We want to build our own magnetically levitated turbomolecular pump for the etch and deposition tool makers we already supply with valves. Their chambers run chlorine and fluorides, and a grease-lubricated pump is no use to them: nothing oily inside, nothing rubbing in normal running. Plan on 400 a year at a works cost under €9,000 each, without the controller. Our electronics group is doing that, with one cable to the pump, and they'll wire it to suit you.

It bolts to an ISO-F 250 gate: 335 mm flange, 12 holes of 11 mm on a 310 mm circle. The backing line is KF40, the nitrogen purge KF10 and the water G1/8, at 1 to 2 L/min, 15 to 25 °C and 3 bar at most. Customers want 2,000 L/s of nitrogen with the inlet screen in, and 5 x 10^-8 mbar after a 100 °C bake at the flange, while their dry pump holds only 1.5 mbar at our exhaust. The screen must stop a dropped M2.5 nut. The pump hangs upright or lies on its side. Keep it under 400 mm tall, within 190 mm of its axis with the ports bare, and under 70 kg, because two people and a lift table fit it. The supply gives us 750 VA. It has to survive three emergency stops from full speed between overhauls, and if the rotor ever bursts, the pieces stay inside and the pump stays on the chamber.

We have lathes, three- and five-axis mills, TIG welding, balancing and a clean assembly room. Around us are the usual foundries, forges, press shops, laser cutters, moulders, grinders, platers, coil winders, and motor and bearing houses.

The designer's answer:

**What the chamber and the backing line ask for**

The inlet throat can be about 254 mm across. With a 92 mm hub in it, 440 cm² stays open. Nitrogen arrives at about 11.8 L/s per cm², or 5,200 L/s, so 2,000 L/s means catching 38% of what arrives. At the other end, 1.5 mbar gives nitrogen a mean free path of about 0.045 mm. Blades do nothing there, so the last stage must work on dense gas.

The load cases are the floating weight (9.4 kg, 92 N) upright and sideways, a landing at full speed, the rotor's own centrifugal stress, and a burst.

**Decisions**

1. **A bell over a column.** Bearings at both ends of the rotor would be stiffer. But the upper one would need a spider across the inlet, where speed is already short, and would put coils in etch gas. Instead the rotor is a bell, with magnets, sensors and motor in a 116 mm column under it. Purge nitrogen enters below the column, rises through the motor gaps and leaves under the bell.

2. **Eight blade rows, then a drag stage.** More blade rows instead of the drag stage would fail on the mean free path above. The inlet row has 14 blades 23 mm high, at 55° to 32° from root to tip, for speed. The lowest four rows have 36 blades 6 mm high, at 24° to 18°, for compression. Below them a plain skirt drags gas down six helical grooves, 7 mm deep at the top and 2 mm at the bottom.

3. **27,000 rpm in 7075-T6.** Tips at 128 mm radius run at 362 m/s, against a mean of about 470 m/s for nitrogen molecules. The skirt, at 101 mm mean radius, carries ρv² = 2,810 x 285.6² = 229 MPa. I allow 252 MPa, 0.6 of a warm yield of 420. At 30,000 rpm the skirt would reach 283 MPa, so the speed stops here.

4. **A 1 mm skirt gap.** Speed takes 0.32 mm of it, heat 0.17, a landing 0.15 and fits 0.2. That is 0.84 mm in all.

5. **Five controlled axes.** The upper radial magnet has poles 40 mm long and stands at the rotor's centre of mass, so it alone carries the rotor when the pump lies on its side. Two coils of 130 turns at 1.5 A put 0.61 T across two 0.4 mm gaps, which pulls 110 N against 92. From the touchdown bearing the gap is about 0.55 mm and the same current pulls only about 60 N, so lifting off takes about 1.9 A for a moment. Upright, the axial magnet lifts a steel thrust disc. Its 240 turns at 1.75 A give 0.41 T at the landed gap of 0.65 mm, over 18.7 cm², or about 120 N.

6. **Landing before touching.** Dry, cageless bearings with ceramic balls surround the shaft with 0.15 mm of radial play, inside magnet gaps of 0.4 mm. The lower pair also stops the shaft both ways along its axis, at 0.15 mm against axial magnet gaps of 0.5 mm. The pair sits in a yoke that comes out from below.

7. **A blade stack clamped by the casing.** The rotor is one piece, so each of the seven stator rings is split in two. Spacers centre each other and pinch the rings. The casing's shoulder presses the stack, and its foot stays 1 mm clear of the base, so all the screw force goes into the stack. Twelve M8 screws at 10 N m give about 6 kN each, 72 kN together.

8. **A stainless casing in three pieces.** Turned from one solid, it would start as 168 kg of steel (335 mm across, 241 mm long). Two flanges welded to a 7 mm shell avoid that. In a burst the casing screws hold about 48 kN m in shear, and the inlet bolts lead the torque into the chamber.

9. **Stamped stators, repeated stages.** The cost aim decides this. Fourteen halves a pump are 5,600 a year, too many to mill vane by vane. Three lower stages are identical and so are two middle ones, so four dies and four spacer types serve all seven.

10. **Water round the foot of the base.** An 8 mm copper tube is soldered into a seat of its own radius. At 350 W and 1 L/min the water warms 5 K. No drilled water passage comes near the vacuum.

**How each family is made**

- Rotor: turned, five-axis milled, nickel-plated, balanced on its shaft. More than 4 mm stays between the lowest blades for the cutter.
- Base and drag stator: 6061, turned and five-axis milled, nickel-plated. A cast base would risk pores leading into the vacuum.
- Casing: 304, turned, welded from inside, then bored and faced from one axis.
- Stator halves: 5052 sheet, with vanes lanced and bent in the press.
- Spacers and column: 6061, turned, with nesting steps and pilots.
- Shaft: 42CrMo4, turned, hardened and ground. Thrust disc C45 and yokes S235, turned and ground.
- Magnet cores and targets: bonded 0.35 mm electrical sheet.
- Screen: laser-cut stainless, spot-welded to a ribbed frame.
- Ports, sockets and legs: turned from bar.
- Bought: frameless 600 W motor, position sensors, touchdown bearings, hermetic 37-pin connector, lock nut, temperature probe, water fittings, FKM O-rings, screws and P-clips.

**Putting it together**

1. Weld and finish the casing; screw in the screen.
2. Stack the wound magnets, sensors and motor stator, thread a key rod through them and lay their leads. Lower the column over them at 150 °C: its 100 mm bore opens 0.3 mm, against 0.1 mm of interference. Pot the windings, then fit the upper touchdown bearing and its retainer.
3. Bond and clamp the targets on the shaft and grind them true. Press and screw on the rotor, and balance. The two never part again.
4. Solder the cooling tube to the base; fit the column and drag stator; lower in the rotor.
5. From below, fit the upper yoke with its bearings, the thrust disc and its nut, and the lower yoke.
6. Solder the connector while it is held outside its bore, then clip the leads. Fit ports, cover and legs.
7. Build stator halves and spacers upward, lower the casing and tighten it. Leak-test with helium.

**Check against the brief**

- Inlet, KF40, KF10 and G1/8: met, with a 335 mm flange, 12 holes of 11 mm on 310 mm, KF rims of 55 and 30 mm, and two G1/8 sockets.
- One cable: met; one connector has 20 contacts for power and 17 for signals.
- 2,000 L/s with the screen: **missed**. I estimate 1,630 L/s with it and 1,900 without, still to be tested. The screen passes about 66% of the gas that reaches it and costs about a seventh of the speed; cells of 3.5 mm would pass 62% and leave 1,590 L/s. Before release the inlet row needs longer blades in a casing that widens below the inlet bolts, all within 400 mm, 70 kg and the bell's 252 MPa. For 2,000 L/s through this screen they must reach about 2,420 without it. Whether they do must be estimated first, then tested. The model doesn't have these changes yet: it still shows the 23 mm inlet blades, with the casing that gives 1,630 L/s.
- 5 x 10^-8 mbar over 1.5 mbar: designed for 1 x 10^-8; to be tested. Estimated nitrogen compression of 3 x 10^8 leaves room, but the blades compress hydrogen only about 110 times, so hydrogen from the backing side will set the limit. At most 5.5 x 10^-6 mbar of it may stand below the blades; whether the backing line keeps to that must be worked out before release.
- Bake at 100 °C: designed for 120 °C; to be tested.
- M2.5 nut: met; the cells are 4.5 mm across flats. On edge the smallest nut still measures 4.82 x 1.75 mm, and would need cells of 4.82, which it passes from flat to flat.
- Upright or on its side: met by the forces above; control to be tested.
- Height: met, 362 mm. Reach: met, 172 mm at the edge of the exhaust's face.
- Mass: met, 61 kg rated.
- Supply: to be tested with the controller. The pump takes 650 W starting; the controller's losses and power factor come on top. Its efficiency times its power factor must reach 650/750 = 0.87, or the motor must run up on less power.
- No oil, no rubbing: met; at speed only the magnets hold the rotor.
- Chlorine and fluorides: to be tested. The aluminium they reach is nickel-plated, and the coils stand in purge nitrogen.
- Water: 1 L/min suffices by the 5 K above, and 3 bar puts only about 1 MPa in the tube's wall. The base should stand about 22 K over the water, to be tested.
- Three emergency stops: to be tested. The bearings' load and heat in a landing have to be calculated first. I plan on new bearings after five at the latest.
- Burst: to be tested. Screw shear is worked out, the wall's hold on fragments is not. Nor is the torque of a burst, which the screws and the inlet bolts must both withstand. These sums come before the test.
- €9,000: not costed; that needs quotes for the parts and our own shop hours. Stamped stators, repeated stages and the welded casing serve it.

The thinnest margin is in the bell. Local stress there is estimated at 246 MPa against my 252, which leaves out creep and start-stop fatigue in the warm metal. So its strength isn't shown yet: it needs those two sums, then a spin test. There is also no heater, so processes whose by-products condense on cool metal will shorten the cleaning interval. This stays open: we must ask the tool makers which by-products they pump, and any that condense at the base's temperature call for a heater.

design.py (build123d, millimetres) builds the pieces and their assembly, and ends with product, the parts list, where each made piece names the folder of its shop programs. Its other words: bodies: what moves as one, the first standing still; joins: how the copies of a body hold; joints: a tree, each at 0 in the pose drawn; order: each copy with the way it comes from, and how far; show: about six seconds of the product at work; yearly: how many are made in a year; spec: the ratings, loads, sizes and flows of such a product; harnesses: wires and cables with their ends, holds and runs, cut to length; fills: oil, gas, sand, potting or vacuum in a vessel, not drawn; tolerances: datums, sizes and fits that matter, by piece. Part 1 of 2:

FILE: design.py
"""Magnetically levitated compound turbomolecular pump: ISO-F 250 inlet, 27,000 rpm, clockwise seen from the inlet."""
from collections import namedtuple
from math import atan, cos, degrees, hypot, radians, sin, tan

from build123d import *


# Names that end in _Z are heights over the floor; angles count from +x.
Holes = namedtuple("Holes", "circle n start")

# Casing
INLET_D, INLET_T, INLET_RECESS, INLET_HOLE, INLET_HOLES = 335, 16, 261, 11, Holes(310, 12, 15)  # ISO-F 250
INLET_Z, SHELL_D, RIM_D = 346, 286, 316
RIM_Z, FOOT_GAP, FOOT_T, FOOT_HOLES = 120, 1, 13, Holes(302, 12, 15)  # the foot stays clear of the base, so its screws clamp the blade stack
SHELL_BORE, SHELL_SOCKET, THROAT_D, LEDGE_H = 272, 2, 254, 7
WELD_BEVEL, SEAL_LEAD = (5.5, 8), (1.6, 4)  # deep and long: the weld grooves, and the taper that leads the O-ring in
FOOT_Z = RIM_Z + FOOT_GAP
SHELL_Z, SHOULDER_Z = FOOT_Z + FOOT_T - SHELL_SOCKET, INLET_Z + SHELL_SOCKET
SHELL_H = SHOULDER_Z - SHELL_Z
SCREEN_D, SCREEN_T, MESH, MESH_WEB = 260.6, 0.5, 4.5, 0.5  # stops an M2.5 nut, even on edge
FRAME_T, RIBS, RIB_W, MESH_SEAM, MESH_CORNER = 4, 6, 4, 0.6, 9
SCREEN_M, SCREEN_HOLES, LUG_D, LUG_FILLET = 3, Holes(250, RIBS, 180 / RIBS), 9, 3

# Base and legs
BODY_D, BODY_Z, LEG_H = 230, 12, 89
SPIGOT_Z, CHANNEL_D, CHANNEL_Z, WELL_D, DUCT_D, DUCT_R, DUCT_Z = 134, 226, 98, 126, 36, 85, 40
CASE_SEAL, CASE_GROOVE_Z, COVER_SEAL = (262, 3.5), 126, (132, 3)  # O-rings, bore x cord
COVER_D, COVER_T, COVER_LAND, COVER_HOLES = 172, 8, 2.8, Holes(156, 6, 15)
LEG_AF, LEG_R, LEG_SPREAD = 27, 139, 26
LEG_ANGLES = [corner + side * LEG_SPREAD for corner in range(45, 360, 90) for side in (-1, 1)]
STUD_M, STUD_L, STUD_NECK, RELIEF_W, ANCHOR_M, ANCHOR_L = 12, 20, 9.4, 3, 10, 16

# Openings round the base: each has a spot face, a bore for a spigot, an O-ring and a circle of screws.
Port = namedtuple("Port", "angle z seat spot bore cord flange holes m length")
EXHAUST = Port(-90, 48, 110, 68, 40, 3, 6, Holes(58, 4, 45), 4, 12)
PURGE = Port(-36, 44, 113, 40, 12, 2, 5, Holes(28, 3, 30), 4, 12)
PLUG = Port(-135, 38, 109, 70, 36, 3, 3.2, Holes(56.1, 4, 45), 3, 8)
PROBE = Port(-57, 39, 114, 22, 5, 1.5, 1.5, Holes(13, 2, 65), 2.5, 6)
KF40, KF10 = (55, 41.2), (30, 12.2)  # outside, centring recess
Stub = namedtuple("Stub", "flange_d tube_d bore length kf")
EXHAUST_STUB, PURGE_STUB = Stub(66, 41, 36, 60, KF40), Stub(38, 14, 9, 53, KF10)
KF_RIM, KF_DEPTH, KF_TAPER = 3, 2.5, 15
PROBE_COVER_D, PROBE_COVER_T, PORT_SPIGOT = 20, 4, 5
PROBE_L, PROBE_DEPTH = 20, 30

# Cooling: a U of copper tube, soldered into a seat of its own radius round the foot of the base
TUBE_D, TUBE_WALL, TUBE_R, TUBE_LEG, TUBE_ANGLE = 8, 1, 116, 16, 45
SEAT_ARC = 200  # runs out in the sockets' niches
SOCKET_D, SOCKET_L, SOCKET_R, SOCKET_OFF = 20, 24, 106, 21
G18_D, G18_PITCH, G18_CORE, G18_L, SOCKET_DEPTH = 9.73, 0.907, 8.8, 8.5, 19  # G1/8
TAIL_L, NICHE_W, NICHE_R, NICHE_H, NICHE_CORNER = 13, 23, 104.5, 14.5, 4
NICHES = ((NICHE_R, NICHE_H), (NICHE_R - TAIL_L, TUBE_D))  # inner edge and depth, for a socket and for its tail
CLIP_L, CLIP_W, CLIP_T, CLIP_CORNER, CLIP_R, CLIP_ANGLES = 22, 14, 2, 2, 105, (-5, 45, 95)

# Blade stack, from the bottom up; a stage is a stator ring, the rotor row above it and their spacer
Stage = namedtuple("Stage", "hub gap sheet vanes vane_angle vane_h blades row_h root_angle tip_angle root_t tip_t")
LOWER = Stage(94, 1.5, 1, 26, 20, 5, 36, 6, 24, 18, 2.2, 1.5)
MIDDLE = Stage(80, 1.5, 1.2, 20, 25, 8, 32, 10, 32, 24, 2.6, 1.5)
UPPER = Stage(58, 2.5, 1.5, 22, 42, 10, 26, 10, 45, 30, 2.8, 1.4)
TOP = Stage(46, 2, 1.5, 21, 52, 12, 14, 23, 55, 32, 3.6, 1.4)  # the inlet stage: its long, open blades set the pumping speed
STAGES = [LOWER] * 3 + [MIDDLE] * 2 + [UPPER, TOP]
TIP_R, BLADE_EDGE = 128, 0.5
SPACER_BORE, SPACER_STEP, SPACER_D, LEDGE, LIP = 259, 265, 271, 3, 2.5
STATOR_D, STATOR_GAP, STATOR_SPLIT = 264.4, 2, 0.4
VANE_END, INNER_RIM, SLIT, VANE_BEND, VANE_K, VANE_START = 126, 5.5, 1.5, 1.6, 0.43, 2
SPOKE, SPOKE_ROOT, SPOKE_FLARE = 3, 6, 10  # a spoke widens to the outer rim, and bears 0.1 bar across its stage


def stage_height(stage):
    return stage.vane_h + stage.row_h + 2 * stage.gap


STAGE_Z = [SHOULDER_Z - sum(map(stage_height, STAGES[i:])) for i in range(len(STAGES))]
ROWS = [(LOWER, STAGE_Z[0] - LOWER.gap - LOWER.row_h)] + [(s, z + s.vane_h + s.gap) for s, z in zip(STAGES, STAGE_Z)]

# Rotor bell and drag stage
ROTOR_Z, WEB_T, CUP_D, ROTOR_HOLES, BALANCE_M, BALANCE_HOLES = 280, 20, 64, Holes(38, 6, 0), 5, Holes(48, 6, 30)
PILOT_D, PILOT_L, PILOT_ROOT, PILOT_SOCKET, PILOT_GRIP, VENT_D = 24, 10, 1.5, 11, 0.03, 2  # aluminium inside steel: speed and heat tighten it
SKIRT_R, SKIRT_T, SKIRT_Z, SKIRT_GAP = 104, 6, 118, 1  # speed takes 0.32 of the gap, heat 0.17, a landing 0.15, fits 0.2
DRAG_H, DRAG_LAND, DRAG_PLAY, DRAG_HOLES = 57, 20, 0.08, Holes(246, 6, 0)
STACK_VENT = Plane((0, SPACER_D / 2, DRAG_H + 3), z_dir=(0, 1, 0))  # pumps the room behind the spacers
GROOVES, GROOVE_LEAD, GROOVE_W, GROOVE_IN, GROOVE_OUT, GROOVE_CORNER = 6, 180, 22, 7, 2, 3

# Column, magnetic bearings and motor
COLUMN_D, COLUMN_BORE, COLUMN_Z, COLUMN_FLANGE_D, COLUMN_FLANGE_T, COLUMN_HOLES = 116, 100, 90, 150, 10, Holes(138, 6, 0)
RADIAL_GAP, AXIAL_GAP, LANDING_GAP = 0.4, 0.5, 0.15  # the floating shaft meets its touchdown bearings before any pole
SLIP, PILOT_PLAY, RING_PLAY, COIL_PLAY = 0.02, 0.05, 0.1, 0.4  # fits, on the diameter
SHRINK = 0.1  # the column goes over the stators at 150 C, and grips them up to 85 C
NIP = 0.08  # outer rings stand proud of their seats, and the retainers clamp them
TOP_BEARING, TOP_BEARING_Z = (50, 72, 12), 254  # bore, outside, width
LOW_BEARING, LOW_BEARING_Z = (20, 42, 12), 69  # a pair
TOP_RETAINER, LOW_RETAINER, RETAINER_T = (66, 98, Holes(86, 4, 0)), (37, 70, Holes(60, 4, 0)), 2  # bore, outside, holes
COLUMN_TOP_Z = TOP_BEARING_Z + TOP_BEARING[2] - NIP
TARGET_D, CORE_D, HEAD_D, HEAD_T, STOP_D, DISC_SEAT, UNDERCUT, UNDERCUT_W = 49, 34, 56, 13, 26, 15, 0.3, 2
POLE_BORE = TARGET_D + 2 * RADIAL_GAP
POLES, POLE_W, SLOT_D, COIL_R, COIL_L, COIL_BUILD = 8, 10, 86, 28, 13, 6
LOW_POLE_L, TOP_POLE_L = 16, 40  # the upper magnet stands at the rotor's centre of mass, and carries it when the pump lies on its side
SENSOR_L, MOTOR_L, MOTOR_END = 8, 30, 6.5
RING_L, RING_BORE, COLLAR_L, COLUMN_ROOF_Z = 8, 96, 4, 251  # distance rings part the stators, and collars their targets
OVERLAP = RING_L - COLLAR_L  # a target is so much longer than its stator
STATORS = (LOW_POLE_L, SENSOR_L, MOTOR_L, SENSOR_L, TOP_POLE_L)
RINGS_Z = [COLUMN_ROOF_Z - RING_L / 2 - sum(length + RING_L for length in STATORS[i:]) for i in range(len(STATORS) + 1)]
LOW_MAGNET_Z, LOW_SENSOR_Z, MOTOR_Z, TOP_SENSOR_Z, TOP_MAGNET_Z = ((a + b) / 2 for a, b in zip(RINGS_Z, RINGS_Z[1:]))
KEY_D, KEY_L, KEY_BORE, KEY_HOLE = 3, 156, 3.2, Holes(92, 1, 33)
DISC_D, DISC_T, DISC_Z = 80, 8, 56
NUT_M, NUT_PITCH, NUT_AF, NUT_L, NUT_GRIP, NUT_TAP, NUT_NECK = 10, 1.25, 19, 19, 11, 13, 8.2
CLAMP_M, CLAMP_PITCH, CLAMP_D, CLAMP_L, CLAMP_NECK = 30, 1.5, 45, 7, 27.7  # lock nut KM 6
CLAMP_Z = RINGS_Z[0] - COLLAR_L / 2
TOP_JOURNAL, LOW_JOURNAL = TOP_BEARING[0] - 2 * LANDING_GAP, LOW_BEARING[0] - 2 * LANDING_GAP
Steps = namedtuple("Steps", "tail hub stop thread neck last head")
SHAFT = Steps(DISC_Z - NUT_GRIP, LOW_BEARING_Z - LANDING_GAP, LOW_BEARING_Z + 2 * LOW_BEARING[2] + LANDING_GAP,
              CLAMP_Z - CLAMP_L - 1, CLAMP_Z - 1, RINGS_Z[-1] + COLLAR_L / 2, ROTOR_Z - HEAD_T)
SHAFT_VENT = Plane((0, 0, VENT_D / 2 - PILOT_SOCKET + 0.3), z_dir=(0, 1, 0))
YOKE_D, YOKE_BORE, LOW_YOKE_H, YOKE_HOLES = 122, 35, 37, Holes(112, 4, 0)
LOW_POLE_H = LOW_YOKE_H - DISC_T - 2 * AXIAL_GAP
SLOT_IN, SLOT_OUT, SLOT_DEPTH, LEAD_W = 50, 72, 18, 4
YOKE_Z = DISC_Z + DISC_T + AXIAL_GAP
YOKE_FOOT_Z, YOKE_TOP_Z = YOKE_Z - LOW_YOKE_H, LOW_BEARING_Z + 2 * LOW_BEARING[2] - NIP
PICKUP_M, PICKUP_L, PICKUP_GAP, PICKUP_FLOOR = 8, 14, 1, 8
EARTH_HOLE, EARTH_LUG_T, EARTH_LUG_L, EARTH_LUG_TURN = Holes(96, 1, 165), 0.8, 12, 210

# Wiring: power goes down one side of the column and signals down the other, then under the yokes to the connector
POWER_ANGLE, SIGNAL_ANGLE, SIDE = PLUG.angle + 270, PLUG.angle + 90, {"Power": -1, "Signal": 1}
NOTCH_W, NOTCH_R, MOTOR_NOTCH_R, NOTCH_WEB = 8, 42.5, 44, 2.5  # in the stators: width, radii of the floors, and the iron behind them
CHASE_W, CHASE_CORNER, CHASE_BREAK = 24, 9, 1  # in the yokes' rims, as deep as the notches
CHASE_ANGLES = (POWER_ANGLE, PLUG.angle, (SIGNAL_ANGLE + PROBE.angle) / 2)
LEAD_R, COIL_LEAD_R, LEAD_TURN, POTTING_Z = (NOTCH_R + RING_BORE / 2) / 2, 44, 15, 96  # leads start LEAD_TURN degrees from their notch
MOTOR_AMPS, RADIAL_AMPS, AXIAL_AMPS = 5.3, 1.5, 1.75  # a phase during the run-up, and the magnets' steady currents
PIN_PITCH, PIN_NAMES, POWER_PINS, SOLDER_CUP_D, SOLDER_CUP_L = 5, "ABCDEFGHJKLMNPRSTUVWXZabcdefghjkmnprs", 20, 2.6, 4
P_CLIP_W, P_CLIP_T, P_CLIP_TAIL, P_CLIP_BORE = 9, 0.8, 12.5, {"Power": 8, "Signal": 6}
P_CLIP_PLACES = ((-25, 47, -40), (34, 10, 90))  # ahead, aside, and the angle of the tail

# Threads: pitch, clearance hole, counterbore, and the head and key of ISO 4762
Thread = namedtuple("Thread", "pitch clear counterbore head key")
M = {2.5: Thread(0.45, 2.9, 5, 4.5, 2), 3: Thread(0.5, 3.4, 6, 5.5, 2.5), 4: Thread(0.7, 4.5, 8, 7, 3), 5: Thread(0.8, 5.5, 10, 8.5, 4),
     6: Thread(1, 6.6, 11, 10, 5), 8: Thread(1.25, 9, 15, 13, 6), 10: Thread(1.5, 11, 18, 16, 8), 12: Thread(1.75, 13.5, 20, 18, 10)}
TAP = {2.5: 5.5, 3: 6, 4: 9.5, 5: 11, 6: 12, 8: 18, 12: 23}  # depths of blind threads
RETAINER_TAP = 7.2
WASHER = {3: (3.2, 5.5, 0.45), 4: (4.3, 7, 0.5), 6: (6.4, 10, 0.7)}  # ribbed lock washers, pressed flat: bore, outside, thickness
FLIP = Rot(180, 0, 0)
STAND = (Align.CENTER, Align.CENTER, Align.MIN)
HANG = (Align.CENTER, Align.CENTER, Align.MAX)


def section(*corners, datum=0):
    """Half section of a round piece. A corner is (r, z), or (r, z, chamfer or fillet, size)."""
    with BuildSketch(Plane.XZ, mode=Mode.PRIVATE) as sketch:
        with BuildLine():
            Polyline([(r, z - datum) for r, z, *_ in corners], close=True)
        make_face()
        for r, z, blend, size in (corner for corner in corners if len(corner) > 2):
            blend(sketch.vertices().sort_by_distance((r, z - datum))[0], size)
    return sketch.sketch


def tap_drill(m, depth, pitch=None):
    """Diameter and depth of the core hole under a blind thread."""
    pitch = pitch or M[m].pitch
    return round(m - pitch + 0.01, 1), depth + 2 * pitch


def tapped(m, depth=None, pitch=None):
    """Blind threads at the current locations."""
    depth = depth or TAP[m]
    core, reach = tap_drill(m, depth, pitch)
    Cylinder(m / 2, depth, align=HANG, mode=Mode.SUBTRACT)
    Cylinder(core / 2, reach, align=HANG, mode=Mode.SUBTRACT)


def gland(cord):
    """Width and depth of an O-ring's groove, for 24% squeeze."""
    return round(1.25 * cord, 1), round(0.76 * cord * 20) / 20


def polar(r, angle, z):
    return r * cos(radians(angle)), r * sin(radians(angle)), z


def seat(port):
    """A port's spot face: z outward, y up."""
    return Plane(polar(port.seat, port.angle, port.z), x_dir=polar(1, port.angle + 90, 0), z_dir=polar(1, port.angle, 0))


def port_depth(port):
    """The exhaust ends in the duct; the other openings run into the well under the column."""
    return port.seat - (DUCT_R if port is EXHAUST else WELL_D / 2) + 6


def in_well(harness, *points):
    """Places under the column, each given as ahead (toward the connector), aside (on the harness's own side) and height."""
    return [Vector(ahead, SIDE[harness] * aside, z).rotate(Axis.Z, PLUG.angle) for ahead, aside, z in points]


def p_clips(harness, z):
    return [Rot(0, 0, PLUG.angle) * Pos(ahead, SIDE[harness] * aside, z) * Rot(0, 0, SIDE[harness] * tail) * FLIP for ahead, aside, tail in P_CLIP_PLACES]


def p_clip_holes(z):
    return [place * Pos(P_CLIP_TAIL, 0, 0) for harness in SIDE for place in p_clips(harness, z)]


def circle_of(holes, z=0, facing=Location()):
    return [Rot(0, 0, holes.start + 360 * i / holes.n) * Pos(holes.circle / 2, 0, z) * facing for i in range(holes.n)]


def honeycomb(pitch, radius):
    steps = range(-2 * int(radius / pitch), 2 * int(radius / pitch) + 1)
    points = [(pitch * i * sin(radians(60)), pitch * (j + i / 2)) for i in steps for j in steps]
    return [point for point in points if hypot(*point) < radius]


def each(places, piece):
    return [place * piece for place in places]


# ---- Casing: two flanges TIG-welded to a shell from inside; the welds go through the wall, fill its bevels and are bored flush
def shell_section(stock=0):
    bore, (deep, long) = SHELL_BORE / 2, WELD_BEVEL
    run = long * (deep + stock) / deep
    return section((bore + deep, 0), (SHELL_D / 2, 0), (SHELL_D / 2, SHELL_H), (bore + deep, SHELL_H), (bore - stock, SHELL_H - run), (bore - stock, run))


def make_shell():
    with BuildPart() as shell:
        revolve(shell_section())
    return shell.part


def inlet_section():
    socket, recess, bore = (SHELL_D + RING_PLAY) / 2, INLET_RECESS / 2, (SCREEN_HOLES.circle - LUG_D) / 2
    return section((socket, 0), (INLET_D / 2, 0, chamfer, 0.5), (INLET_D / 2, INLET_T, chamfer, 0.5), (recess, INLET_T), (recess, LEDGE_H),
                   (bore, LEDGE_H), (bore, SHELL_SOCKET), (socket, SHELL_SOCKET))


def throat():
    """Its lugs take the screen's screws."""
    with BuildSketch(mode=Mode.PRIVATE) as opening:
        Circle(THROAT_D / 2)
        with Locations(circle_of(SCREEN_HOLES)):
            Circle(LUG_D / 2, mode=Mode.SUBTRACT)
        fillet(opening.vertices(), LUG_FILLET)
    return opening.sketch


def make_inlet_flange():
    with BuildPart() as flange:
        revolve(inlet_section())
        extrude(throat(), LEDGE_H, mode=Mode.SUBTRACT)
        with Locations(circle_of(SCREEN_HOLES)):
            Hole(SCREEN_M / 2)
        with Locations(circle_of(INLET_HOLES)):
            Hole(INLET_HOLE / 2)
    return flange.part


def foot_section(stock=0):
    socket, bore, seat, (deep, long) = (SHELL_D + RING_PLAY) / 2, SHELL_BORE / 2, FOOT_T - SHELL_SOCKET, SEAL_LEAD
    return section((bore + deep, 0), (RIM_D / 2, 0, chamfer, 1), (RIM_D / 2, FOOT_T, chamfer, 0.5), (socket, FOOT_T), (socket, seat),
                   (bore - stock, seat), (bore - stock, long * (deep + stock) / deep))


def make_foot_flange():
    with BuildPart() as flange:
        revolve(foot_section())
        with Locations(circle_of(FOOT_HOLES)):
            Hole(M[8].clear / 2)
    return flange.part


def make_screen_frame():
    """Its ribs keep the mesh off the rotor, under a hand or an inrush of air."""
    with BuildPart() as frame:
        with BuildSketch():
            Circle(SCREEN_D / 2)
            add(throat(), mode=Mode.SUBTRACT)
            with PolarLocations(SCREEN_HOLES.circle / 4, RIBS, SCREEN_HOLES.start):
                Rectangle(SCREEN_HOLES.circle / 2, RIB_W)
            with Locations(circle_of(SCREEN_HOLES)):
                Circle(M[SCREEN_M].clear / 2, mode=Mode.SUBTRACT)
        extrude(amount=FRAME_T)
    return frame.part


def mesh_centres():
    screws = [place.position for place in circle_of(SCREEN_HOLES)]
    cells = [(x, y) for x, y in honeycomb(MESH + MESH_WEB, (THROAT_D - MESH) / 2) if abs(y) < x * tan(radians(180 / RIBS)) - MESH]
    return [cell for cell in cells if all((screw - cell).length > (LUG_D + MESH) / 2 + 1 for screw in screws)]


def screen_outline():
    """A sector between two ribs; its corners clear the screws."""
    with BuildSketch(mode=Mode.PRIVATE) as sector:
        Circle(SCREEN_D / 2 - MESH_SEAM)
        for side in (-1, 1):
            split(bisect_by=Plane((0, 0, 0), z_dir=polar(1, side * (90 - 180 / RIBS), 0)).offset(MESH_SEAM / 2))
        chamfer(sector.vertices().filter_by(lambda corner: abs(corner.Y) > 1), MESH_CORNER)
    return sector.wire()


def make_screen():
    mesh = Face(screen_outline(), each(map(Pos, mesh_centres()), RegularPolygon(MESH / 2, 6, major_radius=False).wire()))
    with BuildPart() as screen:
        extrude(mesh, SCREEN_T, dir=(0, 0, 1))
    return screen.part


# ---- Base and what is screwed to it
def base_section():
    spigot, (case_w, case_h), (cover_w, cover_h) = (SHELL_BORE - RING_PLAY) / 2, gland(CASE_SEAL[1]), gland(COVER_SEAL[1])
    root, seal = SHELL_BORE / 2 - case_h, COVER_SEAL[0] / 2
    return section((WELL_D / 2, BODY_Z, chamfer, 0.5), (seal, BODY_Z), (seal, BODY_Z + cover_h), (seal + cover_w, BODY_Z + cover_h),
                   (seal + cover_w, BODY_Z), (BODY_D / 2, BODY_Z, chamfer, 0.5), (BODY_D / 2, LEG_H, chamfer, 4),
                   (RIM_D / 2, LEG_H, chamfer, 0.5), (RIM_D / 2, RIM_Z, chamfer, 0.5), (spigot, RIM_Z), (spigot, CASE_GROOVE_Z),
                   (root, CASE_GROOVE_Z), (root, CASE_GROOVE_Z + case_w), (spigot, CASE_GROOVE_Z + case_w), (spigot, SPIGOT_Z, chamfer, 1),
                   (CHANNEL_D / 2, SPIGOT_Z, chamfer, 1), (CHANNEL_D / 2, CHANNEL_Z, chamfer, 4), (WELL_D / 2, CHANNEL_Z, chamfer, 1))


def make_base():
    with BuildPart() as base:
        revolve(base_section())
        with Locations(polar(DUCT_R, EXHAUST.angle, DUCT_Z)):  # from the ring channel down to the exhaust
            Cylinder(DUCT_D / 2, CHANNEL_Z - DUCT_Z, align=STAND, mode=Mode.SUBTRACT)
        for port in (EXHAUST, PURGE, PLUG, PROBE):
            width, depth = gland(port.cord)
            with Locations(seat(port)):
                Cylinder(port.spot / 2, BODY_D / 2 - port.seat + 1, align=STAND, mode=Mode.SUBTRACT)
                Cylinder(port.bore / 2 + width, depth, align=HANG, mode=Mode.SUBTRACT)
                Cylinder(port.bore / 2, port_depth(port), align=HANG, mode=Mode.SUBTRACT)
                with Locations(circle_of(port.holes)):
                    tapped(port.m)
        for m, places in base_threads():
            with Locations(places):
                tapped(m)
        with BuildSketch(Plane.XZ.rotated((0, 0, TUBE_ANGLE - SEAT_ARC / 2))), Locations((TUBE_R, BODY_Z)):  # seat for the cooling tube
            SlotCenterToCenter(TUBE_D, TUBE_D, rotation=90)
        revolve(revolution_arc=SEAT_ARC, mode=Mode.SUBTRACT)
        underside = Plane.XY.offset(BODY_Z).rotated((0, 0, TUBE_ANGLE))
        for edge, depth in NICHES:
            with BuildSketch(underside), Locations([(-SOCKET_OFF, side * (edge + NICHE_W / 2)) for side in (-1, 1)]):
                RectangleRounded(NICHE_W, NICHE_W, NICHE_CORNER)
            extrude(amount=depth, mode=Mode.SUBTRACT)
    return base.part


def tail_holes(z):
    return [Rot(0, 0, TUBE_ANGLE) * Pos(-SOCKET_OFF, side * (SOCKET_R - TAIL_L / 2), z) * FLIP for side in (-1, 1)]


def base_threads():
    """Sizes and mouths of the threads for casing, drag stator, column, legs, cover, water sockets and clips."""
    return [(8, circle_of(FOOT_HOLES, RIM_Z)), (6, circle_of(DRAG_HOLES, SPIGOT_Z)),
            (6, circle_of(COLUMN_HOLES, CHANNEL_Z)), (STUD_M, [Pos(polar(LEG_R, a, LEG_H)) * FLIP for a in LEG_ANGLES]),
            (5, circle_of(COVER_HOLES, BODY_Z, FLIP)), (5, tail_holes(BODY_Z + TUBE_D)),
            (4, [Pos(polar(CLIP_R, a, BODY_Z)) * FLIP for a in CLIP_ANGLES])]


def leg_section():
    corner = LEG_AF / 2 / cos(radians(30)) + 0.5
    return section((0, 0), (corner, 0, chamfer, 3), (corner, LEG_H), (STUD_NECK / 2, LEG_H), (STUD_NECK / 2, LEG_H + RELIEF_W),
                   (STUD_M / 2, LEG_H + RELIEF_W), (STUD_M / 2, LEG_H + STUD_L, chamfer, 1.2), (0, LEG_H + STUD_L))


def make_leg():
    with BuildPart() as leg:
        revolve(leg_section())
        with BuildSketch():
            RegularPolygon(LEG_AF / 2, 6, major_radius=False)
        extrude(amount=LEG_H + STUD_L, mode=Mode.INTERSECT)
        with Locations(FLIP):  # for a stand or crate; the inlet's bolts take the torque of a rotor crash
            tapped(ANCHOR_M, ANCHOR_L)
    return leg.part


def make_cover():
    with BuildPart() as cover:
        revolve(section((0, 0), (COVER_D / 2, 0, chamfer, 1), (COVER_D / 2, COVER_T, chamfer, 0.5), (0, COVER_T)))
        with Locations(circle_of(COVER_HOLES, 0, FLIP)):
            CounterBoreHole(M[5].clear / 2, M[5].counterbore / 2, COVER_T - COVER_LAND)
    return cover.part


def make_port(port, flange_d, tube_d, bore, length, kf):
    """A stub with a screwed flange at the base and a KF flange outside."""
    rim, recess, tube, spigot = kf[0] / 2, kf[1] / 2, tube_d / 2, port.bore / 2 - 0.05
    back = length - KF_RIM - (rim - tube) * tan(radians(KF_TAPER))
    with BuildPart() as stub:
        revolve(section((bore / 2, -PORT_SPIGOT), (spigot, -PORT_SPIGOT, chamfer, 0.4), (spigot, 0), (flange_d / 2, 0, chamfer, 0.4),
                        (flange_d / 2, port.flange, chamfer, 0.4), (tube, port.flange), (tube, back), (rim, length - KF_RIM), (rim, length),
                        (recess, length), (recess, length - KF_DEPTH), (bore / 2, length - KF_DEPTH)))
        with Locations(circle_of(port.holes)):
            Hole(M[port.m].clear / 2, port.flange)
    return stub.part


def make_exhaust_port():  # ISO 2861 KF40
    return make_port(EXHAUST, *EXHAUST_STUB)


def make_purge_port():  # ISO 2861 KF10
    return make_port(PURGE, *PURGE_STUB)


def make_probe_cover():
    spigot = PROBE.bore / 2 - 0.05
    with BuildPart() as cover:
        revolve(section((0, -PORT_SPIGOT), (spigot, -PORT_SPIGOT, chamfer, 0.4), (spigot, 0), (PROBE_COVER_D / 2, 0),
                        (PROBE_COVER_D / 2, PROBE_COVER_T, chamfer, 0.3), (0, PROBE_COVER_T)))
        with Locations(circle_of(PROBE.holes, PROBE_COVER_T)):
            CounterBoreHole(M[PROBE.m].clear / 2, M[PROBE.m].counterbore / 2, PROBE_COVER_T - PROBE.flange)
    return cover.part


def make_cooling_tube():
    with BuildPart() as tube:
        with BuildLine():
            Line((-TUBE_LEG, -TUBE_R), (0, -TUBE_R))
            CenterArc((0, 0), TUBE_R, -90, 180)
            Line((0, TUBE_R), (-TUBE_LEG, TUBE_R))
        with BuildSketch(Plane.YZ.offset(-TUBE_LEG)), Locations((-TUBE_R, 0)):
            Circle(TUBE_D / 2)
            Circle(TUBE_D / 2 - TUBE_WALL, mode=Mode.SUBTRACT)
        sweep()
    return tube.part


def socket_section():
    return section((0, -TAIL_L), (SOCKET_D / 2, -TAIL_L, chamfer, 1), (SOCKET_D / 2, SOCKET_L, chamfer, 1), (0, SOCKET_L))


def make_water_socket():  # G1/8
    """Its flat tail is screwed to the base, so that neither spanner nor hose bends the tube."""
    with BuildPart() as socket:
        revolve(socket_section())
        with GridLocations(0, TUBE_D + SOCKET_D, 1, 2):
            Box(SOCKET_D, SOCKET_D, TAIL_L, align=HANG, mode=Mode.SUBTRACT)
        with Locations(Pos(0, 0, -TAIL_L / 2) * Rot(90, 0, 0)):
            Hole(M[5].clear / 2)
        with Locations((0, 0, SOCKET_L)):
            Hole(G18_D / 2, G18_L)
            Hole(G18_CORE / 2, SOCKET_DEPTH)
        with BuildSketch(Plane.YZ), Locations((0, TUBE_R - SOCKET_R)):
            Circle(TUBE_D / 2 + 0.05)
        extrude(amount=SOCKET_D, mode=Mode.SUBTRACT)
    return socket.part


def make_tube_clip():
    with BuildPart() as clip:
        with BuildSketch():
            with Locations(((CLIP_L - CLIP_W) / 2, 0)):
                RectangleRounded(CLIP_L, CLIP_W, CLIP_CORNER)
            Circle(M[4].clear / 2, mode=Mode.SUBTRACT)
        extrude(amount=CLIP_T)
    return clip.part


# ---- Pumping parts
def bell_section():
    """The rotor without its blades. The hub steps inward on top of the last row of each group."""
    tops = [z + stage.row_h for stage, z in ROWS]
    wall, neck, pilot = SKIRT_R - SKIRT_T, COLUMN_D / 2 + 1.5, (PILOT_D + PILOT_GRIP) / 2
    return section((wall, SKIRT_Z, chamfer, 0.5), (SKIRT_R, SKIRT_Z, chamfer, 0.5), (SKIRT_R, tops[0]), (LOWER.hub, tops[0]),
                   (LOWER.hub, tops[3]), (MIDDLE.hub, tops[3]), (MIDDLE.hub, tops[5]), (UPPER.hub, tops[5]), (UPPER.hub, tops[6]),
                   (TOP.hub, tops[6], fillet, 3), (TOP.hub, tops[7]),
                   (CUP_D / 2, tops[7], chamfer, 1), (CUP_D / 2, ROTOR_Z + WEB_T, fillet, 5), (0, ROTOR_Z + WEB_T),
                   (0, ROTOR_Z - PILOT_L), (pilot, ROTOR_Z - PILOT_L, chamfer, 0.5), (pilot, ROTOR_Z, fillet, PILOT_ROOT),
                   (HEAD_D / 2 + 8, ROTOR_Z, fillet, 10), (neck - 7, ROTOR_Z - 6, fillet, 6),
                   (neck, ROTOR_Z - 24, fillet, 10), (neck, tops[3] - 6, fillet, 10), (wall, tops[0] - 26, fillet, 10), datum=ROTOR_Z)


def make_blade(stage):
    """Twisted and tapered from root to tip; the upper edge leads."""
    with BuildPart(mode=Mode.PRIVATE) as blade:
        for r, angle, thick in ((stage.hub - 3, stage.root_angle, stage.root_t), (TIP_R + 1, stage.tip_angle, stage.tip_t)):
            lean, half = stage.row_h / 2 / tan(radians(angle)), thick / 2 / sin(radians(angle))
            edge = lean + half - BLADE_EDGE / tan(radians(angle))
            with BuildSketch(Plane.YZ.offset(r)):
                Polygon((lean - half, 0), (edge, 0), (edge, BLADE_EDGE), (half - lean, stage.row_h), (-edge, stage.row_h),
                        (-edge, stage.row_h - BLADE_EDGE), align=None)
        loft(ruled=True)
        Cylinder(TIP_R, 4 * stage.row_h, rotation=(0, 0, 180), mode=Mode.INTERSECT)
    return blade.part


def make_rotor():
    blades = [blade for stage, z in ROWS for blade in each(circle_of(Holes(0, stage.blades, 0), z - ROTOR_Z), make_blade(stage))]
    with BuildPart() as rotor:
        revolve(bell_section())
        with Locations(circle_of(ROTOR_HOLES)):
            Hole(M[6].clear / 2)
        with Locations(circle_of(BALANCE_HOLES, WEB_T)):  # upper balancing plane: vented set screws go in as needed
            tapped(BALANCE_M)
        add(blades)
    return rotor.part


def vane_layout(stage):
    """Angles of the vanes' bend lines in a stator half, (radius, chord) along a vane's free edge, and its bend allowance."""
    pitch = (180 - VANE_START) / stage.vanes
    spokes = (stage.hub + STATOR_GAP + INNER_RIM, SPOKE), (VANE_END - SPOKE_FLARE, SPOKE), (VANE_END, SPOKE_ROOT)
    edge = [(r, r * tan(radians(pitch)) - spoke) for r, spoke in spokes]
    return [VANE_START + i * pitch for i in range(stage.vanes)], edge, radians(stage.vane_angle) * (VANE_BEND + VANE_K * stage.sheet)


def make_stator_half(stage):
    angles, edge, allowance = vane_layout(stage)
    (r0, chord0), _, (r1, chord1) = edge
    bend_line = Axis((0, 0, stage.sheet + VANE_BEND), (1, 0, 0))
    with BuildPart() as vane:
        with BuildSketch(Plane.XZ), Locations((r0, 0)):
            Rectangle(r1 - r0, stage.sheet, align=Align.MIN)
        revolve(axis=bend_line, revolution_arc=stage.vane_angle)
        with BuildSketch(Plane(Pos(bend_line.position) * Rot(stage.vane_angle, 0, 0) * Pos(-bend_line.position))):
            Polygon((r0, 0), (r1, 0), *[(r, chord - allowance) for r, chord in edge[::-1]], align=None)
        extrude(amount=stage.sheet)
    turns = [Rot(0, 0, angle) for angle in angles]
    with BuildPart() as half:
        with BuildSketch():
            Circle(STATOR_D / 2)
            Circle(stage.hub + STATOR_GAP, mode=Mode.SUBTRACT)
            split(bisect_by=Plane.ZX.offset(STATOR_SPLIT / 2))
            with Locations(turns):
                Polygon((r0 - SLIT, 0), (r1 + SLIT, 0), (r1 + SLIT, chord1), *edge[::-1], (r0 - SLIT, chord0), align=None, mode=Mode.SUBTRACT)
        extrude(amount=stage.sheet)
        with Locations(turns):
            add(vane.part)
    return half.part


def stator_seat(z):
    """Corners of the raised ledge that carries a stator's rim and centres the next spacer."""
    step = (SPACER_STEP - RING_PLAY) / 2
    return (SPACER_D / 2, z - LEDGE, chamfer, 0.3), (step, z - LEDGE), (step, z, chamfer, 0.3), (SPACER_BORE / 2, z)


def make_spacer(stage):
    with BuildPart() as spacer:
        revolve(section((SPACER_BORE / 2, stage.sheet), (SPACER_STEP / 2, stage.sheet), (SPACER_STEP / 2, -LIP, chamfer, 0.4),
                        (SPACER_D / 2, -LIP, chamfer, 0.3), *stator_seat(stage_height(stage)), datum=stage.sheet))
    return spacer.part


def drag_section():
    bore, spigot, foot = SKIRT_R + SKIRT_GAP, (CHANNEL_D - DRAG_PLAY) / 2, SKIRT_Z - SPIGOT_Z
    return section((bore, foot), (spigot, foot, chamfer, 1), (spigot, 0), (SPACER_D / 2, 0, chamfer, 0.5),
                   *stator_seat(STAGE_Z[0] - SPIGOT_Z), (SPACER_BORE / 2, DRAG_H), (bore, DRAG_H))


def make_drag_stator():
    """Right-hand grooves that grow shallower toward the exhaust."""
    foot = SKIRT_Z - SPIGOT_Z
    slope = (GROOVE_IN - GROOVE_OUT) / (DRAG_H - foot)
    floor, start, cone = SKIRT_R + SKIRT_GAP + GROOVE_OUT - slope * GROOVE_W, foot - GROOVE_W, degrees(atan(slope))
    with BuildPart() as groove:
        with BuildLine():
            Helix(GROOVE_LEAD, DRAG_H + GROOVE_W - start, floor, center=(0, 0, start), cone_angle=cone)
        with BuildSketch(Plane.XZ), Locations((floor, start)):
            RectangleRounded(2 * GROOVE_IN, GROOVE_W, GROOVE_CORNER, rotation=-cone, align=(Align.MAX, Align.CENTER))
        sweep(is_frenet=True)
    with BuildPart() as stator:
        revolve(drag_section())
        with PolarLocations(0, GROOVES):
            add(groove.part, mode=Mode.SUBTRACT)
        with Locations(circle_of(DRAG_HOLES, DRAG_H)):
            CounterBoreHole(M[6].clear / 2, M[6].counterbore / 2, DRAG_H - DRAG_LAND)
        with Locations(STACK_VENT):
            Hole(VENT_D / 2, SPACER_D - SPACER_BORE)
    return stator.part


# ---- Spindle
def undercut(r, z):
    """Corners of a grinding relief that begins at z."""
    return (r, z), (r - UNDERCUT, z), (r - UNDERCUT, z + UNDERCUT_W), (r, z + UNDERCUT_W)


def make_shaft():
    top, low, core, disc, relief = TOP_JOURNAL / 2, LOW_JOURNAL / 2, (CORE_D - SLIP) / 2, (DISC_SEAT - SLIP) / 2, NUT_NECK / 2
    tail, hub, stop, start, neck, last, head = SHAFT
    with BuildPart() as shaft:
        revolve(section((0, tail), (NUT_M / 2, tail, chamfer, 1), (NUT_M / 2, DISC_Z), (relief, DISC_Z), (relief, DISC_Z + RELIEF_W),
                        (disc, DISC_Z + RELIEF_W, chamfer, 0.5), (disc, hub), (low, hub, chamfer, 0.3), (low, stop), (STOP_D / 2, stop),
                        (STOP_D / 2, start), (CLAMP_M / 2, start, chamfer, 1), (CLAMP_M / 2, neck), (CLAMP_NECK / 2, neck),
                        (CLAMP_NECK / 2, neck + RELIEF_W), (core, neck + RELIEF_W, chamfer, 0.5), *undercut(core, last - UNDERCUT_W),
                        (top, last, chamfer, 0.3), *undercut(top, head - UNDERCUT_W), (HEAD_D / 2, head, chamfer, 0.5),
                        (HEAD_D / 2, ROTOR_Z, chamfer, 0.5), (PILOT_D / 2, ROTOR_Z, chamfer, PILOT_ROOT + 0.1), (PILOT_D / 2, ROTOR_Z - PILOT_SOCKET),
                        (0, ROTOR_Z - PILOT_SOCKET), datum=ROTOR_Z))
        with Locations(circle_of(ROTOR_HOLES)):
            tapped(6)
        with Locations(SHAFT_VENT):
            Hole(VENT_D / 2)
    return shaft.part


def make_ring(bore, outside, length):
    with BuildPart() as ring:
        Cylinder(outside / 2, length, align=STAND)
        Hole(bore / 2)
    return ring.part


def make_shaft_ring(length, stock=0):
    """Targets, collars and the motor's rotor slide onto the shaft, and one nut clamps them."""
    with BuildPart() as ring:
        Cylinder(TARGET_D / 2 + stock, length)
        Hole(CORE_D / 2 - stock)
    return ring.part


def make_thrust_disc():
    hub = SHAFT.hub - DISC_Z
    with BuildPart() as disc:
        revolve(section((DISC_SEAT / 2, 0), (DISC_D / 2, 0, chamfer, 0.3), (DISC_D / 2, DISC_T, chamfer, 0.3), (STOP_D / 2, DISC_T, fillet, 1),
                        (STOP_D / 2, hub, chamfer, 0.3), (DISC_SEAT / 2, hub, chamfer, 0.5)))
    return disc.part


def make_target_nut():
    """Clamps the thrust disc; its closed end is the axial sensor's target."""
    with BuildPart() as nut:
        with BuildSketch():
            RegularPolygon(NUT_AF / 2, 6, major_radius=False)
        extrude(amount=NUT_L)
        with Locations((0, 0, NUT_L)):
            tapped(NUT_M, NUT_TAP, NUT_PITCH)
    return nut.part


def make_column():
    wall, spigot, flange, ledge = COLUMN_D / 2, (WELL_D - PILOT_PLAY) / 2, CHANNEL_Z + COLUMN_FLANGE_T, TOP_RETAINER[0] / 2
    with BuildPart() as column:
        revolve(section((COLUMN_BORE / 2, COLUMN_Z, chamfer, 0.5), (spigot, COLUMN_Z, chamfer, 1), (spigot, CHANNEL_Z),
                        (COLUMN_FLANGE_D / 2, CHANNEL_Z, chamfer, 0.5), (COLUMN_FLANGE_D / 2, flange, chamfer, 0.5), (wall, flange, fillet, 4),
                        (wall, COLUMN_TOP_Z - 12), (wall - 5, COLUMN_TOP_Z), (TOP_BEARING[1] / 2, COLUMN_TOP_Z, chamfer, 0.5),
                        (TOP_BEARING[1] / 2, TOP_BEARING_Z), (ledge, TOP_BEARING_Z), (ledge, COLUMN_ROOF_Z), (COLUMN_BORE / 2, COLUMN_ROOF_Z),
                        datum=COLUMN_Z))
        with Locations(circle_of(COLUMN_HOLES)):
            Hole(M[6].clear / 2)
        with Locations(circle_of(YOKE_HOLES, 0, FLIP)):
            tapped(5)
        with Locations(circle_of(TOP_RETAINER[2], COLUMN_TOP_Z - COLUMN_Z)):
            tapped(4, RETAINER_TAP)
        with Locations(circle_of(KEY_HOLE)):
            Hole(KEY_BORE / 2)
    return column.part


def make_distance_ring():
    """Of the column's own metal, so the lowest one locks the stators in at any temperature."""
    outside, half = (COLUMN_BORE + SHRINK) / 2, RING_L / 2
    with BuildPart() as ring:
        revolve(section((RING_BORE / 2, -half), (outside, -half, chamfer, 0.3), (outside, half, chamfer, 0.3), (RING_BORE / 2, half)))
    return ring.part


def make_key_rod():
    """Threads the stators and the column's roof, and so lines up sensors, magnets and notches."""
    with BuildPart() as rod:
        Cylinder(KEY_D / 2, KEY_L, align=STAND)
    return rod.part


def stator_outline(fit=SHRINK, stock=0, floor=NOTCH_R):
    """What sits in the column has a hole for the key rod, a notch for the power leads and one for the signals."""
    with BuildSketch(mode=Mode.PRIVATE) as outline:
        Circle((COLUMN_BORE + fit) / 2 + stock)
        Circle(POLE_BORE / 2 - stock, mode=Mode.SUBTRACT)
        with PolarLocations(COLUMN_BORE / 2, 2, POWER_ANGLE):
            SlotOverall(COLUMN_BORE - 2 * floor, NOTCH_W, mode=Mode.SUBTRACT)
        with Locations(circle_of(KEY_HOLE)):
            Circle(KEY_BORE / 2, mode=Mode.SUBTRACT)
    return outline.sketch


def make_magnet_core(length, stock=0):
    """Eight poles make four electromagnets, on +x, +y, -x and -y."""
    with BuildPart() as core:
        extrude(stator_outline(stock=stock), length / 2, both=True)
        with BuildSketch():
            Circle(SLOT_D / 2)
            with PolarLocations(SLOT_D / 2, POLES, 180 / POLES):
                Rectangle(SLOT_D, POLE_W, mode=Mode.SUBTRACT)
            with PolarLocations(NOTCH_R + NOTCH_W / 2, 2, POWER_ANGLE):
                Circle(NOTCH_W / 2 + NOTCH_WEB, mode=Mode.SUBTRACT)
        extrude(amount=length, both=True, mode=Mode.SUBTRACT)
    return core.part


def make_radial_coil(length):
    with BuildPart() as coil:
        with BuildSketch():
            RectangleRounded(length + 2 * COIL_BUILD, POLE_W + 2 * COIL_BUILD, COIL_BUILD)
            Rectangle(length + COIL_PLAY, POLE_W + COIL_PLAY, mode=Mode.SUBTRACT)
        extrude(amount=COIL_L)
    return coil.part


def make_axial_coil():
    return make_ring(SLOT_IN + COIL_PLAY, SLOT_OUT - COIL_PLAY, SLOT_DEPTH - 1)


def upper_yoke_section():
    pilot = (COLUMN_BORE - PILOT_PLAY) / 2
    return section((YOKE_BORE / 2, YOKE_Z), (YOKE_D / 2, YOKE_Z, chamfer, 0.5), (YOKE_D / 2, COLUMN_Z, chamfer, 0.5), (pilot, COLUMN_Z),
                   (pilot, YOKE_TOP_Z, chamfer, 0.3), (LOW_BEARING[1] / 2, YOKE_TOP_Z, chamfer, 0.5), (LOW_BEARING[1] / 2, LOW_BEARING_Z),
                   (YOKE_BORE / 2, LOW_BEARING_Z), datum=YOKE_Z)


def yoke_openings(z, inward):
    """Screw holes, and open chases that let the yoke slide past the leads; their edges are broken on the outer face, at z."""
    with Locations(circle_of(YOKE_HOLES)):
        Hole(M[5].clear / 2)
    for angle in CHASE_ANGLES:
        for flare, depth, taper in ((0, LOW_YOKE_H, 0), (CHASE_BREAK, CHASE_BREAK, 45)):
            with BuildSketch(Plane((0, 0, z), x_dir=polar(1, angle, 0), z_dir=(0, 0, inward)), mode=Mode.PRIVATE) as chase:
                with Locations((NOTCH_R + CHASE_W, 0)):
                    RectangleRounded(2 * (CHASE_W + flare), CHASE_W + 2 * flare, CHASE_CORNER + flare)
            extrude(chase.sketch, depth, taper=taper, mode=Mode.SUBTRACT)


def make_upper_yoke():
    """Lifts the thrust disc, and houses the lower touchdown bearings."""
    slot = make_ring(SLOT_IN, SLOT_OUT, SLOT_DEPTH)
    with BuildPart() as yoke:
        revolve(upper_yoke_section())
        add(slot, mode=Mode.SUBTRACT)
        yoke_openings(YOKE_TOP_Z - YOKE_Z, -1)
        with Locations(circle_of(LOW_RETAINER[2], YOKE_TOP_Z - YOKE_Z)):
            tapped(4, RETAINER_TAP)
        with BuildSketch(), PolarLocations(NOTCH_R, 1, POWER_ANGLE):  # the coil's leads are potted in here, clear of the disc
            Rectangle(2 * (NOTCH_R + LEAD_W) - SLOT_OUT, LEAD_W)
        extrude(amount=LEAD_W, mode=Mode.SUBTRACT)
    return yoke.part


def lower_yoke_section():
    return section((0, 0), (YOKE_D / 2, 0, chamfer, 0.5), (YOKE_D / 2, LOW_YOKE_H, chamfer, 0.5), (DISC_D / 2 + 1, LOW_YOKE_H),
                   (DISC_D / 2 + 1, LOW_POLE_H), (YOKE_BORE / 2, LOW_POLE_H), (YOKE_BORE / 2, PICKUP_FLOOR), (0, PICKUP_FLOOR))


def make_lower_yoke():
    """Pulls the disc down; its rim sets both gaps, and its floor carries the axial sensor."""
    slot = make_ring(SLOT_IN, SLOT_OUT, SLOT_DEPTH)
    with BuildPart() as yoke:
        revolve(lower_yoke_section())
        with Locations((0, 0, LOW_POLE_H - SLOT_DEPTH)):
            add(slot, mode=Mode.SUBTRACT)
        yoke_openings(0, 1)
        Hole(PICKUP_M / 2)
        with Locations(circle_of(EARTH_HOLE, 0, FLIP)):  # earths the whole housing, which is screwed metal to metal
            tapped(4)
        with Locations(p_clip_holes(0)):
            tapped(4, RETAINER_TAP)
        with PolarLocations((SLOT_IN + SLOT_OUT) / 4, 1, POWER_ANGLE):  # way out for the coil's leads
            Hole(LEAD_W / 2)
    return yoke.part


def make_retainer(bore, outside, holes):
    with BuildPart() as retainer:
        Cylinder(outside / 2, RETAINER_T, align=STAND)
        Hole(bore / 2)
        with Locations(circle_of(holes)):
            Hole(M[4].clear / 2)
    return retainer.part


# ---- Bought parts
def make_screw(m, length, vented=False):
    with BuildPart() as screw:
        revolve(section((0, -length), (m / 2, -length, chamfer, m / 10), (m / 2, 0), (M[m].head / 2, 0), (M[m].head / 2, m, chamfer, m / 10), (0, m)))
        with BuildSketch(Plane.XY.offset(m)):
            RegularPolygon(M[m].key / 2, 6, major_radius=False)
        extrude(amount=-0.55 * m, mode=Mode.SUBTRACT)
        if vented:
            Hole(m / 10)
    return screw.part


def make_button_screw(length):  # ISO 7380 M3
    with BuildPart() as screw:
        revolve(section((0, -length), (1.5, -length, chamfer, 0.3), (1.5, 0), (2.85, 0), (2.85, 0.4), (2.1, 1.2, fillet, 3), (1.3, 1.65), (0, 1.65)))
        with BuildSketch(Plane.XY.offset(1.65)):
            RegularPolygon(1, 6, major_radius=False)
        extrude(amount=-1, mode=Mode.SUBTRACT)
    return screw.part


def make_shaft_nut():  # lower balancing plane: its rim is ground as needed
    with BuildPart() as nut:
        revolve(section((CLAMP_M / 2, -CLAMP_L), (CLAMP_D / 2, -CLAMP_L), (CLAMP_D / 2, 0, chamfer, 2), (CLAMP_M / 2, 0)))
        with PolarLocations(CLAMP_D / 2, 4):
            Box(4, 5, CLAMP_L, align=HANG, mode=Mode.SUBTRACT)
    return nut.part


def make_o_ring(bore, cord):  # drawn round, though its groove squeezes it
    with BuildPart() as ring:
        Torus((bore + cord) / 2, cord / 2)
    return ring.part


def make_motor_stator():
    ends = make_ring(POLE_BORE + 4, SLOT_D, MOTOR_L + 2 * MOTOR_END)
    with BuildPart() as stator:
        extrude(stator_outline(floor=MOTOR_NOTCH_R), MOTOR_L / 2, both=True)
        with Locations((0, 0, -MOTOR_L / 2 - MOTOR_END)):
            add(ends)
    return stator.part


def make_sensor_ring():
    with BuildPart() as ring:
        extrude(stator_outline(-PILOT_PLAY), SENSOR_L / 2, both=True)
    return ring.part


def make_lock_nut():
    with BuildPart() as nut:
        with BuildSketch():
            RegularPolygon(6.5, 6, major_radius=False)
        extrude(amount=4)
        Hole(PICKUP_M / 2)
    return nut.part


def contacts():
    return dict(zip(PIN_NAMES, sorted(honeycomb(PIN_PITCH, 16), key=lambda pin: (pin[0], -pin[1]))))

def make_connector():  # MIL-DTL-5015 box receptacle, shell 28, 37 pins of size 16
    square, hole, shell, mouth, length, floor = 50.8, 3.7, 44.4, 41, 23.8, 9
    with BuildPart() as connector:
        with BuildSketch():
            RectangleRounded(square, square, 5)
            with Locations(circle_of(PLUG.holes)):
                Circle(hole / 2, mode=Mode.SUBTRACT)
        extrude(amount=PLUG.flange)
        revolve(section((0, -PORT_SPIGOT), (PLUG.bore / 2 - 0.1, -PORT_SPIGOT), (PLUG.bore / 2 - 0.1, 0), (shell / 2, 0),
                        (shell / 2, length, chamfer, 0.5), (mouth / 2, length), (mouth / 2, floor), (0, floor)))
        with Locations((0, 0, floor)), Locations(*contacts().values()):
            Cylinder(0.8, 9, align=STAND)
        with Locations((0, 0, -PORT_SPIGOT)), Locations(*contacts().values()):  # solder cups
            Cylinder(SOLDER_CUP_D / 2, SOLDER_CUP_L, align=HANG)
        with Locations((0, -mouth / 2, floor)):  # key
            Box(2.4, 3, length - floor - 2, align=STAND)
    return connector.part


def make_earth_lug():
    eye, barrel, barrel_l = 8, 3.4, 5
    with BuildPart() as lug:
        with BuildSketch():
            Circle(eye / 2)
            Rectangle(barrel, EARTH_LUG_L, align=(Align.CENTER, Align.MAX))
            Circle(WASHER[4][0] / 2, mode=Mode.SUBTRACT)
        extrude(amount=EARTH_LUG_T)
        with BuildSketch(Plane.XZ.offset(EARTH_LUG_L)), Locations((0, 2)):
            Circle(barrel / 2)
        extrude(amount=-barrel_l)
    return lug.part


def make_p_clip(bore):
    """A band round the harness; the screw draws its two ends together."""
    with BuildPart() as clip:
        with BuildSketch():
            Rectangle(P_CLIP_TAIL, P_CLIP_W, align=(Align.MIN, Align.CENTER))
            with Locations((P_CLIP_TAIL, 0)):
                Circle(P_CLIP_W / 2)
                Circle(WASHER[4][0] / 2, mode=Mode.SUBTRACT)
        extrude(amount=2 * P_CLIP_T)
        with Locations(Pos(0, 0, bore / 2 + P_CLIP_T) * Rot(90, 0, 0)):
            Cylinder(bore / 2 + P_CLIP_T, P_CLIP_W)
            Hole(bore / 2)
    return clip.part


def make_nipple():
    with BuildPart() as nipple:
        with BuildSketch():
            RegularPolygon(7, 6, major_radius=False)
        extrude(amount=5)
        revolve(section((0, -7), (G18_D / 2, -7), (G18_D / 2, 0), (5.5, 0), (5.5, 11, chamfer, 0.5), (0, 11)))
        Hole(3.2)
    return nipple.part


def stage_places(stage, lift=0, turns=(0,)):
    """The splits of successive stator rings cross each other."""
    return [Pos(0, 0, z + lift) * Rot(0, 0, 90 * i + turn) for i, z in enumerate(STAGE_Z) if STAGES[i] is stage for turn in turns]


def levels(*heights):
    return [Pos(0, 0, z) for z in heights]


def poles(z):
    return circle_of(Holes(2 * COIL_R, POLES, 180 / POLES), z, Rot(0, 90, 0))


def port_screws(port):
    return [seat(port).location * place for place in circle_of(port.holes, port.flange)]


def on_washers(places, m, screw):
    return each([place * Pos(0, 0, WASHER[m][2]) for place in places], screw)


def port_seal(port):
    return seat(port).location * Pos(0, 0, -gland(port.cord)[1] / 2) * make_o_ring(port.bore, port.cord)


COOLING = Rot(0, 0, TUBE_ANGLE) * Pos(0, 0, BODY_Z + TUBE_D / 2)
SOCKETS = [COOLING * Pos(-SOCKET_OFF, side * SOCKET_R, 0) * Rot(-90 * side, 0, 0) for side in (-1, 1)]
EARTH = circle_of(EARTH_HOLE, YOKE_FOOT_Z, FLIP * Rot(0, 0, EARTH_LUG_TURN))[0]

if __name__ == "__main__":
    clips = [Rot(0, 0, angle) * Pos(CLIP_R, 0, BODY_Z) * FLIP for angle in CLIP_ANGLES]
    on_p_clips = p_clip_holes(YOKE_FOOT_Z - 2 * P_CLIP_T)
    on_screen, on_rotor = circle_of(SCREEN_HOLES, INLET_Z + LEDGE_H + FRAME_T), circle_of(ROTOR_HOLES, ROTOR_Z + WEB_T)
    on_retainers = circle_of(TOP_RETAINER[2], COLUMN_TOP_Z + NIP + RETAINER_T) + circle_of(LOW_RETAINER[2], YOKE_TOP_Z + NIP + RETAINER_T)
    on_lug, m4x12, vented_m4x8 = EARTH * Pos(0, 0, EARTH_LUG_T), make_screw(4, 12), make_screw(4, 8, vented=True)
    case_w, case_h = gland(CASE_SEAL[1])
    assembly = Compound(children=[
        Location() * make_base(),  # Base-1
        *each([Pos(polar(LEG_R, angle, 0)) for angle in LEG_ANGLES], make_leg()),  # Leg
        Pos(0, 0, SHELL_Z) * make_shell(),  # Casing shell-1
        Pos(0, 0, INLET_Z) * make_inlet_flange(),  # Inlet flange-1
        Pos(0, 0, FOOT_Z) * make_foot_flange(),  # Foot flange-1
        *each(circle_of(FOOT_HOLES, FOOT_Z + FOOT_T), make_screw(8, 30)),  # Casing screw
        Pos(0, 0, CASE_GROOVE_Z + case_w / 2) * make_o_ring(SHELL_BORE - case_h - CASE_SEAL[1], CASE_SEAL[1]),  # Casing O-ring-1
        Pos(0, 0, INLET_Z + LEDGE_H) * make_screen_frame(),  # Screen frame-1
        *each(circle_of(Holes(0, RIBS, 0), INLET_Z + LEDGE_H + FRAME_T), make_screen()),  # Inlet screen
        *each(on_screen, make_ring(*WASHER[SCREEN_M])),  # Screen washer
        *on_washers(on_screen, SCREEN_M, make_button_screw(8)),  # Screen screw
        Pos(0, 0, BODY_Z - COVER_T) * make_cover(),  # Bottom cover-1
        Pos(0, 0, BODY_Z + gland(COVER_SEAL[1])[1] / 2) * make_o_ring(*COVER_SEAL),  # Cover O-ring-1
        *each(circle_of(COVER_HOLES, BODY_Z - COVER_LAND, FLIP), make_screw(5, 12)),  # Cover screw
        seat(EXHAUST).location * make_exhaust_port(),  # Exhaust port-1
        port_seal(EXHAUST),  # Exhaust O-ring-1
        seat(PURGE).location * make_purge_port(),  # Purge port-1
        port_seal(PURGE),  # Purge O-ring-1
        seat(PLUG).location * make_connector(),  # Connector-1
        port_seal(PLUG),  # Connector O-ring-1
        *each(port_screws(EXHAUST), m4x12),  # Exhaust screw
        *each(port_screws(PURGE), m4x12),  # Purge screw
        *each(port_screws(PLUG), make_screw(PLUG.m, PLUG.length)),  # Connector screw
        seat(PROBE).location * make_probe_cover(),  # Probe cover-1
        port_seal(PROBE),  # Probe O-ring-1
        *each(port_screws(PROBE), make_screw(PROBE.m, PROBE.length)),  # Probe screw
        seat(PROBE).location * Pos(0, 0, PROBE_L / 2 - PROBE_DEPTH) * Cylinder(PROBE.bore / 2 - 0.05, PROBE_L),  # Temperature probe-1
        COOLING * make_cooling_tube(),  # Cooling tube-1
        *each(SOCKETS, make_water_socket()),  # Water socket
        *each(tail_holes(BODY_Z), make_screw(5, 16)),  # Socket screw
        *each([place * Pos(0, 0, SOCKET_L) for place in SOCKETS], make_nipple()),  # Water nipple
        *each(clips, make_tube_clip()),  # Tube clip
        *each([place * Pos(0, 0, CLIP_T) for place in clips], make_screw(4, 8)),  # Clip screw
        Pos(0, 0, SPIGOT_Z) * make_drag_stator(),  # Drag stator-1
        *each(circle_of(DRAG_HOLES, SPIGOT_Z + DRAG_LAND), make_screw(6, 30, vented=True)),  # Drag stator screw
        *each(stage_places(LOWER, turns=(0, 180)), make_stator_half(LOWER)),  # Lower stator half
        *each(stage_places(MIDDLE, turns=(0, 180)), make_stator_half(MIDDLE)),  # Middle stator half
